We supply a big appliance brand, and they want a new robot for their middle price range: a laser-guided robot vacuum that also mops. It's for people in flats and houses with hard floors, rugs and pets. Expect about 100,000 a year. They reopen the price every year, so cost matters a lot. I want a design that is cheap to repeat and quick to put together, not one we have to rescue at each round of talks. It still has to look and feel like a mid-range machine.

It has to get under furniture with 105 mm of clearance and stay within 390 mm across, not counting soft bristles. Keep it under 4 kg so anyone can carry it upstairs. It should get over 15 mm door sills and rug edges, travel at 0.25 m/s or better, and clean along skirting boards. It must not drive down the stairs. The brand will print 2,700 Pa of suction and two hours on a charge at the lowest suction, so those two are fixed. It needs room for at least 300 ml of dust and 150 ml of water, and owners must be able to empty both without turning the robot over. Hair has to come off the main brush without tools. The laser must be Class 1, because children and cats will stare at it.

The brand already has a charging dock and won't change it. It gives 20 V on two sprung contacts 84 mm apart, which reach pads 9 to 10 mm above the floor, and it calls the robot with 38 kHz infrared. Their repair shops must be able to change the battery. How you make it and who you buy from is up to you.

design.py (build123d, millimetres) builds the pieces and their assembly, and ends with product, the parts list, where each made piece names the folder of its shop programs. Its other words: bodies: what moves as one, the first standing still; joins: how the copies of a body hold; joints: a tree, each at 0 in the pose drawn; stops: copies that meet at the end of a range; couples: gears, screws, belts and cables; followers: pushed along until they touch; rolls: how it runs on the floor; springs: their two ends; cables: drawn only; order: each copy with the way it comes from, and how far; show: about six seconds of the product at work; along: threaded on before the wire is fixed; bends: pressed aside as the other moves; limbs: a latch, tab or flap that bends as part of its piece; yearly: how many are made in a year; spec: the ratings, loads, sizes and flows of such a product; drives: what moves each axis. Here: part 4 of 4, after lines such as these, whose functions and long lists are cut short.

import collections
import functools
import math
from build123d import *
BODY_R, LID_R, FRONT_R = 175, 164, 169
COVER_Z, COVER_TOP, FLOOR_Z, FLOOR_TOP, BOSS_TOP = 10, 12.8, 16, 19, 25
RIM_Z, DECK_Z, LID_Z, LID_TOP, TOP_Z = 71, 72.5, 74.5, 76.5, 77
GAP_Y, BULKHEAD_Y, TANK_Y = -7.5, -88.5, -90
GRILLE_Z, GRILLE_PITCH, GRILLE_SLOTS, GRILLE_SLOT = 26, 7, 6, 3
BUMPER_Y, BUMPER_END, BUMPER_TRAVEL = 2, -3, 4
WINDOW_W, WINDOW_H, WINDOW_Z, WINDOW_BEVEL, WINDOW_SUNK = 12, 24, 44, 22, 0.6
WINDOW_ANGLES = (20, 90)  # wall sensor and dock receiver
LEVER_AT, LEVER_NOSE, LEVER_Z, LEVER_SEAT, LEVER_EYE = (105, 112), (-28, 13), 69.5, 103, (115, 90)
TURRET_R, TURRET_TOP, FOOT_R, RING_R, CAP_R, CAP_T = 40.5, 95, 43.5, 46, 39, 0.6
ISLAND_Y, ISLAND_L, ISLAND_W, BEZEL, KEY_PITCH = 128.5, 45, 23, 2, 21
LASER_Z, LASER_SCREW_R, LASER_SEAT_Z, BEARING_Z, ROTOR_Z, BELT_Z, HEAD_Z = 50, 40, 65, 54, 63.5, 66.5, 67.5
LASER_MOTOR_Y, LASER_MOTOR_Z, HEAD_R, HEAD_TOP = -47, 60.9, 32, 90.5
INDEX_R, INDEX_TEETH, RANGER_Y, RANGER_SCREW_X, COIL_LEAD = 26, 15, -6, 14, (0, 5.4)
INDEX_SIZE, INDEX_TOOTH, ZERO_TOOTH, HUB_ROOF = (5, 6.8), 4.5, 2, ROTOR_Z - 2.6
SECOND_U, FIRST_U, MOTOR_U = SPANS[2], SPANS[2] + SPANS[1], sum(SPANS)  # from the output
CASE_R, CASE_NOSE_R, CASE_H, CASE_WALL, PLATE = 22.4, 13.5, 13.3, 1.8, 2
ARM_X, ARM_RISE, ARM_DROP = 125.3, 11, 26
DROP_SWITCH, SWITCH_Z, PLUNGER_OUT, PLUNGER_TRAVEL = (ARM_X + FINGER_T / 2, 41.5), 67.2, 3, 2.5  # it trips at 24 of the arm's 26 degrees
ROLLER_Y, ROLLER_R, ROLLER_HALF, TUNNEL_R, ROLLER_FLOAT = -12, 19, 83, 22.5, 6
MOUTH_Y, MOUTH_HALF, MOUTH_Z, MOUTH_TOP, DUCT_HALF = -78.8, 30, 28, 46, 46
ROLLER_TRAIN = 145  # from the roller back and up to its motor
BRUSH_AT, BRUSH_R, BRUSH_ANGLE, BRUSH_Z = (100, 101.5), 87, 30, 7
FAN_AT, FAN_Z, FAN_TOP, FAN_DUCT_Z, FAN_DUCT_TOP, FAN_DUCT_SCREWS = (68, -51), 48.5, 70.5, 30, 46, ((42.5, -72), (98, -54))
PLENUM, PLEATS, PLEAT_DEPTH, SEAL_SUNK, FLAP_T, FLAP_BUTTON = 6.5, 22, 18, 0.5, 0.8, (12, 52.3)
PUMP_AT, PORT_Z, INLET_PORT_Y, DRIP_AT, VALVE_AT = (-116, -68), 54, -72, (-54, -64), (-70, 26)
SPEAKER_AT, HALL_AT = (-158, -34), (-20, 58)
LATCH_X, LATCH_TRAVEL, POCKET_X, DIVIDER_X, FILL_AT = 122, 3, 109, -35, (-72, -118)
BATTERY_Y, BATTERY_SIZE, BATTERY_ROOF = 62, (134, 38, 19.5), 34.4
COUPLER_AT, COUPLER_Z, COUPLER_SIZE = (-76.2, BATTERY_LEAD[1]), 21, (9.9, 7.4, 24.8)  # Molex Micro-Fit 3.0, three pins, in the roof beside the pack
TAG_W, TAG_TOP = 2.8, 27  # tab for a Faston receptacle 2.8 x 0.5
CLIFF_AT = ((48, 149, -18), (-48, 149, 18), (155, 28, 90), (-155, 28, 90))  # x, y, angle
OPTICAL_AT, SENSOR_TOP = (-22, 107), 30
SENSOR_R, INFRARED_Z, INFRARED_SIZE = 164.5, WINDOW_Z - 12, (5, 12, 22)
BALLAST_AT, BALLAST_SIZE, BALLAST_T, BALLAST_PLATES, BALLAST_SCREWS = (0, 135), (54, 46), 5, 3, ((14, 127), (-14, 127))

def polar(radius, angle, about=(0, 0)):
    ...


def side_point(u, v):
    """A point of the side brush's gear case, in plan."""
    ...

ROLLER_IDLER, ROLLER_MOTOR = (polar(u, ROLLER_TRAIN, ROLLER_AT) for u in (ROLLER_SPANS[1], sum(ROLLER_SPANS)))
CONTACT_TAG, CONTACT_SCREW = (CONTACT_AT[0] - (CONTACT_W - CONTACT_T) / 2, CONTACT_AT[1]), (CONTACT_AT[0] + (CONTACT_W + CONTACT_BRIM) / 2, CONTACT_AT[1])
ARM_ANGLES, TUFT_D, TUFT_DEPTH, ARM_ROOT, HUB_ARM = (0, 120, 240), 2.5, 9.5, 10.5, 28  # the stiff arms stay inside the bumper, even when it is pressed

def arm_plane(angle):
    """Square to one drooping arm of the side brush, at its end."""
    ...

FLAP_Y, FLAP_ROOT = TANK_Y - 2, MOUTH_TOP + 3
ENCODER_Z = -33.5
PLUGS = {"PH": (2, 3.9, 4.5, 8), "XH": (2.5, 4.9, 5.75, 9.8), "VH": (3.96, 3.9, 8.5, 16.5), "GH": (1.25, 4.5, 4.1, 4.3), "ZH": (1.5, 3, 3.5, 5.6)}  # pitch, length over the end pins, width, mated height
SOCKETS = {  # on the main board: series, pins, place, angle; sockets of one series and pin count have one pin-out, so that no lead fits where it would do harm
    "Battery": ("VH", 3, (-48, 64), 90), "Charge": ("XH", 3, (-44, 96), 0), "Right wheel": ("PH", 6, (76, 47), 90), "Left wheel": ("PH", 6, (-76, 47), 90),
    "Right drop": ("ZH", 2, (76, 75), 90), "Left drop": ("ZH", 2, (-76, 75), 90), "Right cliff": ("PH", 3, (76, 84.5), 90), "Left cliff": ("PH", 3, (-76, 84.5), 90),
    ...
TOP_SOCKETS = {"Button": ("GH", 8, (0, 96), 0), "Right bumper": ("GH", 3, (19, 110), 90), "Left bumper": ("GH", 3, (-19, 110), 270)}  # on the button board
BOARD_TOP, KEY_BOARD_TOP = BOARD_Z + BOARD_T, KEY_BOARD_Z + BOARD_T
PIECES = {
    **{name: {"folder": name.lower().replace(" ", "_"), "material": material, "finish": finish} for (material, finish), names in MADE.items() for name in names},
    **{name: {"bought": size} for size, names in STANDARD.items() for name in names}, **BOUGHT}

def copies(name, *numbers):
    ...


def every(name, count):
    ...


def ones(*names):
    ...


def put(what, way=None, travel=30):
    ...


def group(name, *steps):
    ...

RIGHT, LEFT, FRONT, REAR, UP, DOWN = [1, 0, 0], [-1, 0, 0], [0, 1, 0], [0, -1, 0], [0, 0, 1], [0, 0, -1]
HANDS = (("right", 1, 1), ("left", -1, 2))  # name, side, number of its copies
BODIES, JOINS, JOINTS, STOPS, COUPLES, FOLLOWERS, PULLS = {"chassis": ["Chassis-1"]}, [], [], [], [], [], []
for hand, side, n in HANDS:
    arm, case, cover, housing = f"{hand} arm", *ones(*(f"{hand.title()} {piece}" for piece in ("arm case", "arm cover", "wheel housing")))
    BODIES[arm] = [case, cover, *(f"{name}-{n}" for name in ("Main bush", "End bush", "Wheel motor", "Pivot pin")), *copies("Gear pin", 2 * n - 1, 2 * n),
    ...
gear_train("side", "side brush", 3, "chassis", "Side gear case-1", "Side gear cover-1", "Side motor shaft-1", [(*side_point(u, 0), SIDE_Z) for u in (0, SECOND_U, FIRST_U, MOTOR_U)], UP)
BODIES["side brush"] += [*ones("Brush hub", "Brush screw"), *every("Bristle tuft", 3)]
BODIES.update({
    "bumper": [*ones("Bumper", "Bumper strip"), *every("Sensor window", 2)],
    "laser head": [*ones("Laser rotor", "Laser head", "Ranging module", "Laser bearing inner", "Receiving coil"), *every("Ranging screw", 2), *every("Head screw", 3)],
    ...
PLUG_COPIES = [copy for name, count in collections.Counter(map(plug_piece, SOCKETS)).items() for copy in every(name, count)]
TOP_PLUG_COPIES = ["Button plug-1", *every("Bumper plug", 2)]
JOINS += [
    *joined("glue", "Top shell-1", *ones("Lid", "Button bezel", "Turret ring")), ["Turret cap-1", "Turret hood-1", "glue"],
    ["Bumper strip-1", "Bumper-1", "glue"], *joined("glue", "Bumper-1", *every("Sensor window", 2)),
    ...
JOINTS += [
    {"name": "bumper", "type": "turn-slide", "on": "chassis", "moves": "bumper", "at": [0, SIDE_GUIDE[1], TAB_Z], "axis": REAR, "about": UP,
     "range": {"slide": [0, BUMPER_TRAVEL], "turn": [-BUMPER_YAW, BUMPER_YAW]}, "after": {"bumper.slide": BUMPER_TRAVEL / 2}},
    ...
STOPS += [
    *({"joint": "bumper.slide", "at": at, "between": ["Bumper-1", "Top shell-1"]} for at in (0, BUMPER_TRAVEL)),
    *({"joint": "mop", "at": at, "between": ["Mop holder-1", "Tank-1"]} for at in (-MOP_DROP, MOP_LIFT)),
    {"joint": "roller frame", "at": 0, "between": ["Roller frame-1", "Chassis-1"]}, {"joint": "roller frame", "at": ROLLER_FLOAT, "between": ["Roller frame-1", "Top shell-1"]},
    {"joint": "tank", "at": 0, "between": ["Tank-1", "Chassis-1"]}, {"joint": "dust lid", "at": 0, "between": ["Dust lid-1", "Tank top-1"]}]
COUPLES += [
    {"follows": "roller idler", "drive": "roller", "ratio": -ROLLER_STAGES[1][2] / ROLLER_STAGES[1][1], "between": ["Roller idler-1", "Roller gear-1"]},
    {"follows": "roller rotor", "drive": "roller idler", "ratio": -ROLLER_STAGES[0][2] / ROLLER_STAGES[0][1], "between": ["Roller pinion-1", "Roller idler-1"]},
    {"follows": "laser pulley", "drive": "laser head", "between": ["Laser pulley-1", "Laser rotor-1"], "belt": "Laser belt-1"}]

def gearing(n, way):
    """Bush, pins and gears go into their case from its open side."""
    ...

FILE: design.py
def wheel_module(hand, side, n):
    out, inward, piece = [side, 0, 0], [-side, 0, 0], lambda name: f"{hand.title()} {name}-1"
    return group(
        f"{hand} module", put(piece("wheel housing")),
        group(f"{hand} arm", put(piece("arm case")), put([f"Wheel motor-{n}", f"Wheel motor shaft-{n}"], inward, 50), put(copies("Wheel motor screw", 2 * n - 1, 2 * n), out),
              put(f"Motor pinion-{n}", out), *gearing(n, out),
              group(f"{hand} cover", put(piece("arm cover")), put(f"End bush-{n}", inward)), put(f"@{hand} cover", out), put(copies("Arm screw", 3 * n - 2, 3 * n - 1, 3 * n), out),
              group(f"{hand} wheel", put(f"Wheel-{n}"), put(f"Tyre-{n}", inward)), put(f"@{hand} wheel", inward, 50), put(f"Wheel screw-{n}", inward)),
        put(f"@{hand} arm", DOWN, 70), put(f"Pivot pin-{n}", out, 70), put([f"Drop switch-{n}", f"Drop switch plunger-{n}"], UP),
        put(copies("Switch screw", 2 * n - 1, 2 * n), UP), put(f"Wheel spring-{n}", UP))


def roller_module():
    return group(
        "roller module", put("Roller frame-1"), put("Frame pin-1", RIGHT),
        group("roller drive", put("Roller gear plate-1"), put(["Roller bush-1", "Idler pin-1", "Frame pin-2"], LEFT), put(ones("Roller motor", "Roller motor shaft"), RIGHT),
              put(every("Roller motor screw", 2), LEFT), put("Roller pinion-1", LEFT),
              group("roller gear", put("Roller gear-1"), put("Roller gear pin-1", LEFT)), put("@roller gear", LEFT), put("Roller idler-1", LEFT)),
        put("@roller drive", LEFT, 50), put("Roller gear cover-1", LEFT), put(every("Drive screw", 3), LEFT))


def side_drive():
    return group(
        "side drive", put("Side gear case-1"), *gearing(3, UP),
        group("side cover", put("Side gear cover-1"), put("End bush-3", DOWN), put(ones("Side motor", "Side motor shaft"), UP), put(every("Side motor screw", 2), DOWN), put("Motor pinion-3", DOWN)),
        put("@side cover", UP), put(every("Side cover screw", 3), UP))


def top_module():
    return group(
        "top", put("Top shell-1"), group("hood", put("Turret hood-1"), put("Turret cap-1", UP)), put("@hood", UP), put(ones("Turret ring", "Button bezel"), UP), put("Lid-1", UP), put("Keypad-1", DOWN),
        group("button board", put("Button board-1"), put(TOP_PLUG_COPIES, UP)), put("@button board", DOWN), put(every("Button board screw", 2), DOWN),
        group("laser unit", put("Laser base-1"), put(ones("Sending coil", "Index sensor"), UP), put("Data receiver-1", DOWN), put(ones("Laser motor", "Laser motor shaft"), DOWN), put(every("Laser motor screw", 2), UP),
              put("Laser pulley-1", UP), put(ones("Laser bearing inner", "Laser bearing outer"), UP),
              group("head", put("Laser rotor-1"), put("Receiving coil-1", DOWN), put("Ranging module-1", UP), put(every("Ranging screw", 2), DOWN), put("Laser head-1", UP), put(every("Head screw", 3), DOWN)),
              put("@head", UP), {"put": ["Laser belt-1"], "in_place": "wound"}),
        put("@laser unit", DOWN, 45), put(every("Turret screw", 4), DOWN), put(every("Bumper sensor", 2), DOWN), put(every("Bumper lever", 2), DOWN),
        put(every("Lever washer", 2), DOWN), put(every("Lever screw", 2), DOWN), put(every("Lever spring", 2), DOWN))


def tank_module():
    return group(
        "tank", put("Tank-1"), *({"put": [f"Tank latch-{n}"], "path": [[-side * 7.3, 0, 0], [0, 0, 55]]} for _, side, n in HANDS), put(every("Latch spring", 2), UP, 40),
        {"put": ["Inlet flap-1"], "path": [[0, -6, 0], [0, 0, 50]]}, put("Tank top-1", UP, 35), put(ones("Tank valve", "Tank magnet"), FRONT),
        group("filter", put("Filter frame-1"), put("Filter band-1", FRONT), put("Fine filter-1", REAR), put("Prefilter-1", REAR)), put("@filter", FRONT, 35),
        group("dust lid", put("Dust lid-1"), put("Lid seal-1", DOWN)), put("@dust lid", UP), put("Water plug-1", UP),
        group("mop", put("Mop holder-1"), put(["Edge tape-1", *every("Mop tape", 2)], DOWN), put("Mop cloth-1", DOWN), put(every("Mop spring", 2), UP)), put("@mop", DOWN))


ORDER = [
    put("Chassis-1"),
    group("caster", put("Caster fork-1"), put("Caster stem-1", DOWN, 45)), put("@caster", DOWN, 45), put("Caster clip-1", RIGHT, 12),
    group("caster wheel", put("Caster wheel-1"), put("Caster axle-1", RIGHT)), put("@caster wheel", DOWN),
    put(every("Charging contact", 2), DOWN), put(every("Contact screw", 2), DOWN), put(every("Contact terminal", 2), UP, 50),
    put([*every("Cliff sensor", 4), *ones("Optical sensor", "Wall sensor", "Dock receiver", "Speaker", "Exhaust foam", "Drip valve")], UP, 65),
    group("pump", put("Pump-1"), put("Pump sleeve-1", DOWN)), put("@pump", UP, 65),
    put("Battery coupler-1", DOWN, 40),  # only its socket goes in now; its plug comes from below with the pack
    put(ones("Water elbow", "Tank sensor", "Throat collar"), FRONT, 20), put(ones("Throat seal", "Filter seal"), REAR, 45),
    *(step for hand, side, n in HANDS for step in (wheel_module(hand, side, n), put(f"@{hand} module", UP, 80))), put(every("Housing screw", 6), UP, 60),
    roller_module(), put("@roller module", UP, 70), put(every("Pivot cap", 2), UP, 55), put(every("Cap screw", 2), UP, 55),
    {"put": ones("Suction tube", "Delivery tube"), "in_place": "threaded"},
    group("duct", put("Fan duct-1"), put("Duct seal-1", REAR), put("Fan seat-1", UP)), put("@duct", UP, 50), put(every("Duct screw", 2), UP, 50),
    group("fan", put(ones("Fan", "Fan impeller")), put("Fan pad-1", UP)), put("@fan", UP, 35),
    side_drive(), put("@side drive", UP, 70), put(every("Side drive screw", 2), UP, 55),
    *(put(plate, UP, 40) for plate in every("Ballast", BALLAST_PLATES)), put(every("Ballast washer", 2), UP), put(every("Ballast screw", 2), UP, 35),
    group("main board", put("Main board-1"), put(PLUG_COPIES, UP)), put("@main board", UP, 35), put(every("Board screw", 5), UP, 40),
    group("bumper", put("Bumper-1"), put("Bumper strip-1", FRONT, 180), *(put(f"Sensor window-{k}", [*polar(1, a), 0], 10) for k, a in enumerate(WINDOW_ANGLES, 1))), put("@bumper", UP, 65),
    top_module(), put("@top", UP, 45), put(every("Shell screw", 6), DOWN, 60),
    put("Battery pad-1", DOWN), put("Battery-1", DOWN), put("Bottom cover-1", DOWN), put(every("Cover screw", 7), DOWN),
    group("roller", put("Roller core-1"), put("Roller sleeve-1", RIGHT, 165), put("Roller drive end-1", LEFT), put("Roller idle end-1", RIGHT),
          group("roller bearing", put("Bearing block-1"), put(ones("Roller bearing inner", "Roller bearing outer"), LEFT)), put("@roller bearing", RIGHT)),
    {"put": ["@roller"], "path": [[5.3, 0, 0], [0, 0, -45]]},
    group("guard", put("Roller guard-1"), put("Guard lip-1", UP)), put("@guard", DOWN, 35),
    group("brush", put("Brush hub-1"), *(put(f"Bristle tuft-{k}", list(arm_plane(BRUSH_ANGLE + a).z_dir), 15) for k, a in enumerate(ARM_ANGLES, 1))), put("@brush", DOWN, 20), put("Brush screw-1", DOWN),
    tank_module(), put("@tank", REAR, 130)]  # the bulkhead pushes the latches in on their ramps, and they spring out behind it


# ---- Leads


def wire(d, finish, points, start="chassis"):
    """A wire through the points, each corner rounded to over three diameters; its first end may ride on a moving body."""
    ways = [(b - a).normalized() for a, b in zip(points, points[1:])]
    through = [(points[0], ways[0])]
    for corner, into, out in zip(points[1:], ways, ways[1:]):
        reach = 3.6 * d * math.tan(math.radians(into.get_angle(out)) / 2)
        through += [(corner - into * reach, into), (corner + out * reach, out)]
    through.append((points[-1], ways[-1]))
    kept = [row for row, following in zip(through, [*through[1:], None]) if row is through[0] or not following or (following[0] - row[0]).length > 1]
    rounded = lambda v: [round(c, 3) for c in v]
    return {"d": d, "finish": finish, "through": [["chassis" if k else start, rounded(at), rounded(way)] for k, (at, way) in enumerate(kept)]}


COLOURS = ("red rubber", "black rubber", "yellow plastic", "white plastic", "blue plastic", "green plastic", "orange plastic", "brown plastic")


def lead(socket, *corners, d=0.8, pins=None, start="chassis"):
    """The cores of a lead, side by side through the corners, and from there to the pins of a plug."""
    series, count, at, angle = {**SOCKETS, **TOP_SOCKETS}[socket]
    pitch, _, width, height = PLUGS[series]
    pins, corners = pins or range(count), [Vector(corner) for corner in corners]
    plan = [Vector(*tuple(p)[:2]) for p in (*corners, at)]
    runs = [(k, (b - a).normalized()) for k, (a, b) in enumerate(zip(plan, plan[1:])) if (b - a).length > 0.1]
    beside = [(next((way for j, way in runs if j >= k), runs[-1][1]) + next((way for j, way in runs[::-1] if j < k), runs[0][1])).normalized().cross(Vector(0, 0, 1)) for k in range(len(corners))]
    order, cores = math.copysign(1, beside[-1].dot(Vector(*polar(1, angle)))), []
    for k, pin in enumerate(pins):
        place = polar((pin - (count - 1) / 2) * pitch, angle, at)
        if socket in SOCKETS:
            end = [Vector(*place, corners[-1].Z), Vector(*place, BOARD_TOP + height)]
        else:
            end = [Vector(*polar(r, angle - 90, place), KEY_BOARD_TOP + 2) for r in (width / 2 + 5, width / 2)]
        cores.append(wire(d, COLOURS[pin], [corner + way * order * (k - (len(pins) - 1) / 2) * d * 1.05 for corner, way in zip(corners, beside)] + end, start))
    return cores


def rise(at, z0, z1):
    return (*at, z0), (*at, z1)


RUN_Z, PACK_LEAD_Y, PACK_LEAD_Z, ROLLER_TAG = 60, BATTERY_Y + 19.2, COVER_TOP + 1.6, polar(8, ROLLER_TRAIN, ROLLER_MOTOR)
LASER_LOOP, TOP_LOOP = ((32, 43), (32, 61), (0, 61)), ((38, 87), (38, 70), (0, 70))  # slack for lifting the top shell
LEADS = [
    # The pack's lead lies along it, and is long enough to be plugged in while the pack lies beside its well
    [wire(1.7, COLOURS[k + 1], [*(Vector(x, y, PACK_LEAD_Z) for x, y in ((56 + 4 * k, BATTERY_Y + 14.6), (44 + 4 * k, PACK_LEAD_Y + 1.8 * k), (COUPLER_AT[0] - 3 * k, PACK_LEAD_Y + 1.8 * k), (COUPLER_AT[0] - 3 * k, COUPLER_AT[1]))),
                                Vector(COUPLER_AT[0] - 3 * k, COUPLER_AT[1], COUPLER_Z)]) for k in (-1, 0, 1)],
    lead("Battery", *rise(COUPLER_AT, COUPLER_Z + COUPLER_SIZE[2], 67.5), d=1.7),
    lead("Side brush", *rise(side_point(MOTOR_U + 8, 0), 57.4, 64), d=1),
    lead("Fan", (FAN_AT[0], FAN_AT[1] + 31.7, 62), (FAN_AT[0], 0, 62), d=1.2),
    lead("Roller", *rise((-45.6, ROLLER_TAG[0]), ROLLER_TAG[1], 63), d=1.4, start="roller frame"),
    lead("Pump", (PUMP_AT[0], PUMP_AT[1] + 9.7, 36), *rise((PUMP_AT[0], -50), 36, RUN_Z), (-90, -46, RUN_Z), d=1),
    lead("Laser motor", (-12.2, LASER_MOTOR_Y, 49.2), (-41, LASER_MOTOR_Y, 49.2), (-41, -20, 58)),
    lead("Speaker", *rise(SPEAKER_AT, FLOOR_TOP + 28, 64), (-150, -47, 64), (-95, -47, 64), pins=(0, 2)),
    lead("Tank", (HALL_AT[0], BULKHEAD_Y + 5.3, HALL_AT[1]), (HALL_AT[0], -72, HALL_AT[1]), (-44, -52, HALL_AT[1])),
    lead("Laser", *rise(COIL_LEAD, BEARING_Z + 1, 48), *rise((0, 43), 48, RUN_Z + 1), *((*at, RUN_Z + 1) for at in LASER_LOOP), pins=(1, 2)),
    lead("Laser", *rise((0, 0), HUB_ROOF - 1, 46.8), *rise((4, 42), 46.8, RUN_Z + 3), *((*at, RUN_Z + 3) for at in LASER_LOOP), pins=(4, 5)),
    lead("Laser", (0, INDEX_R + 3.4, 58.3), (0, 39, 58.3), *((*at, 58.3) for at in LASER_LOOP), pins=(0, 3, 6)),
    lead("Top", (0, TOP_SOCKETS["Button"][2][1] - 2, KEY_BOARD_TOP + 2), (0, TOP_LOOP[0][1], KEY_BOARD_TOP + 1), *((*at, 65) for at in TOP_LOOP)),
    lead("Optical", *rise(OPTICAL_AT, SENSOR_TOP, 58)),
    lead("Wall", *rise(polar(SENSOR_R - 1, WINDOW_ANGLES[0] + 1), WINDOW_Z + 10, RUN_Z), (147.2, 71, RUN_Z), (130, 84, RUN_Z)),
    lead("Dock", *rise(polar(SENSOR_R - 1, WINDOW_ANGLES[1] + 1), WINDOW_Z + 10, RUN_Z))]
for (hand, side, n), front, flank in zip(HANDS, CLIFF_AT[:2], CLIFF_AT[2:]):
    on, name = lambda x, y, z: (side * x, y, z), hand.title()
    LEADS += [
        lead(f"{name} wheel", *rise((side * (ARM_X + ENCODER_Z - 0.6), 53), 57.3, 67), d=1, start=f"{hand} arm"),
        *(lead(f"{name} drop", *rise((side * (DROP_SWITCH[0] - 5 * k), DROP_SWITCH[1] - 8.6 + k), SWITCH_Z + 0.45, 71), on(112 + k, DROP_SWITCH[1] - 8.6 + k, 71), on(112 + k, 62 + k, 71), pins=(k,)) for k in (0, 1)),
        lead(f"{name} cliff", *rise(flank[:2], SENSOR_TOP, 57), on(149.3, 42, 57), on(149.3, 66, 57), on(145, 73.5, 57), on(130, 80, 57)),
        lead(f"{name} front", *rise(front[:2], SENSOR_TOP, 58)),
        lead("Charge", *rise((side * CONTACT_TAG[0], CONTACT_TAG[1]), TAG_TOP + 7, 59), d=1.4, pins=(1 - side,)),
        lead(f"{name} bumper", on(LEVER_EYE[0] + 2, LEVER_EYE[1], LEVER_Z - 3), on(LEVER_EYE[0] + 2, LEVER_EYE[1], 61), on(42, 110, 61))]
# Power crosses to the head between the two coils, and the scan comes back as light on the axis, with no wire
HEAD_WIRES = [{"d": 0.8, "finish": colour, "through": [["laser head", [x, 0, z], UP] for z in (BEARING_Z + 7, ROTOR_Z + PLATE)]} for colour, x in zip(COLOURS, (7.2, -7.2))]

product = {
    "name": "Laser robot vacuum and mop", "yearly": 100000, "pieces": PIECES,
    "bodies": BODIES, "joins": JOINS, "joints": JOINTS, "stops": STOPS, "couples": COUPLES, "followers": FOLLOWERS, "springs": PULLS,
    "bends": [["Throat collar-1", "Roller frame-1"]],  # the foam is squeezed by a quarter, and further as the frame lifts
    "rolls": {"along": FRONT, "wheels": [["right wheel", "Tyre-1"], ["left wheel", "Tyre-2"], ["caster wheel", "Caster wheel-1"]]},
    "drives": [
        *({"joint": f"{hand} wheel", "by": [f"Wheel motor-{n}", f"Wheel motor shaft-{n}"], "rated": 0.15, "peak": 0.5, "speed": 510} for hand, _, n in HANDS),
        {"joint": "roller", "by": ones("Roller motor", "Roller motor shaft"), "rated": 0.06, "peak": 0.25, "speed": 7200},
        {"joint": "side brush", "by": ones("Side motor", "Side motor shaft"), "rated": 0.04, "peak": 0.15, "speed": 1020},
        {"joint": "fan", "by": ones("Fan", "Fan impeller"), "rated": 0.007, "peak": 0.015, "speed": 120000},
        {"joint": "laser head", "by": ones("Laser motor", "Laser motor shaft"), "rated": 0.003, "peak": 0.008, "speed": 1980}],
    "limbs": [{"name": f"{name} key", "of": "Keypad-1", "box": [[-8, min(ISLAND_Y + way, ISLAND_Y + 18 * way), DECK_Z - 1], [8, max(ISLAND_Y + way, ISLAND_Y + 18 * way), TOP_Z]],
               "at": [0, ISLAND_Y + way, TOP_Z - 1], "axis": [-way, 0, 0], "range": [0, 3]} for name, way in (("start", 1), ("home", -1))]
             + [{"name": "flap", "of": "Inlet flap-1", "box": [[-MOUTH_HALF - 2, MOUTH_Z - 4 - FLAP_BUTTON[1], -0.5], [MOUTH_HALF + 2, FLAP_ROOT - FLAP_BUTTON[1], FLAP_T + 0.5]],
                 "at": [0, FLAP_Y - FLAP_T / 2, FLAP_ROOT], "axis": LEFT, "range": [0, 60]}],
    # Rails, all on the main board:
    #   pack, 14.4 V, fused at 7 A: from the battery's three-core lead (with its thermistor), which unplugs at the coupler in its well; charged at 1 A from the dock's 20 V on the two contacts
    #   electronics: the pack through a switch that the start key closes and the controller holds, so that the robot turns right off; or the dock, which so wakes it with a flat pack
    #   motors, 14.4 V, 3.2 A running, 6.2 A with every drive stalled: the pack through a switch that the controller opens, or its watchdog, which also resets it; a key, a dropped wheel or a cliff stops the drives
    #   5 V, 1.2 A: step-down converter; 3.3 V, 0.4 A: linear regulator
    # Loads, each with the plug of its name:
    #   wheel motors, 0.35 A, limited to 0.53 A, which is their peak torque: an H bridge each; their encoders share the six-core leads
    #   roller, 0.8 A, 3 A stalled, and side brush, 0.15 A, 0.56 A stalled: low-side switches with shunts, which tell the controller of a jam
    #   fan, 1.5 A: motors' rail, PWM and speed line; pump and laser motor: 5 V, low-side switches; speaker: class D amplifier
    #   ranging module: 5 V, chopped into the sending coil only while it scans; its data go from the receiver in the hub to the Linux module that maps
    #   index, cliff, wall, dock, tank and optical sensors and drop switches: controller inputs
    #   keys, lamps and bumper sensors: through the button board and the eight-core top lead
    "cables": [core for cores in LEADS for core in cores] + HEAD_WIRES, "order": ORDER,
    "show": [
        {"move": {"roll": 260, "laser head": 1080, "side brush": 900, "roller": -1440, "fan": 2160}, "seconds": 2.4, "steady": True},
        {"move": {"bumper.slide": BUMPER_TRAVEL, "laser head": 1260, "side brush": 1050, "roller": -1680, "fan": 2520}, "seconds": 0.4, "steady": True},
        {"move": {"roll": 0, "bumper.slide": 0, "caster": 180, "laser head": 1980, "side brush": 1680, "roller": -2520, "fan": 3960}, "seconds": 1.6, "steady": True},
        {"move": {"right latch": LATCH_TRAVEL, "left latch": LATCH_TRAVEL}, "seconds": 0.3}, {"move": {"tank": 90}, "seconds": 0.8}, {"move": {"tank": 0}, "seconds": 0.8},
        {"move": {"right latch": 0, "left latch": 0}, "seconds": 0.2}],
    "spec": {
        "size": [2 * BODY_R, 2 * BODY_R, TURRET_TOP], "volts": 14.4,
        "watts": 33, "run_hours": 2,  # 33 W at the middle suction; the two hours are for the lowest, 23 W, at which the pack's 50 Wh last 2.2
        "grams": 3300,
        "flows": [{"of": "water", "bar": 0.1, "in": [VALVE_AT[0], TANK_Y - 12, VALVE_AT[1]], "out": [*DRIP_AT, COVER_Z + 1], "bore": 1.2},
                  {"of": "air", "bar": 0.027, "in": [0, ROLLER_Y - TUNNEL_R - 6, 25], "out": [168, -30, GRILLE_Z + 2 * GRILLE_PITCH], "open": {"flap": 60}, "bore": 3}]}}
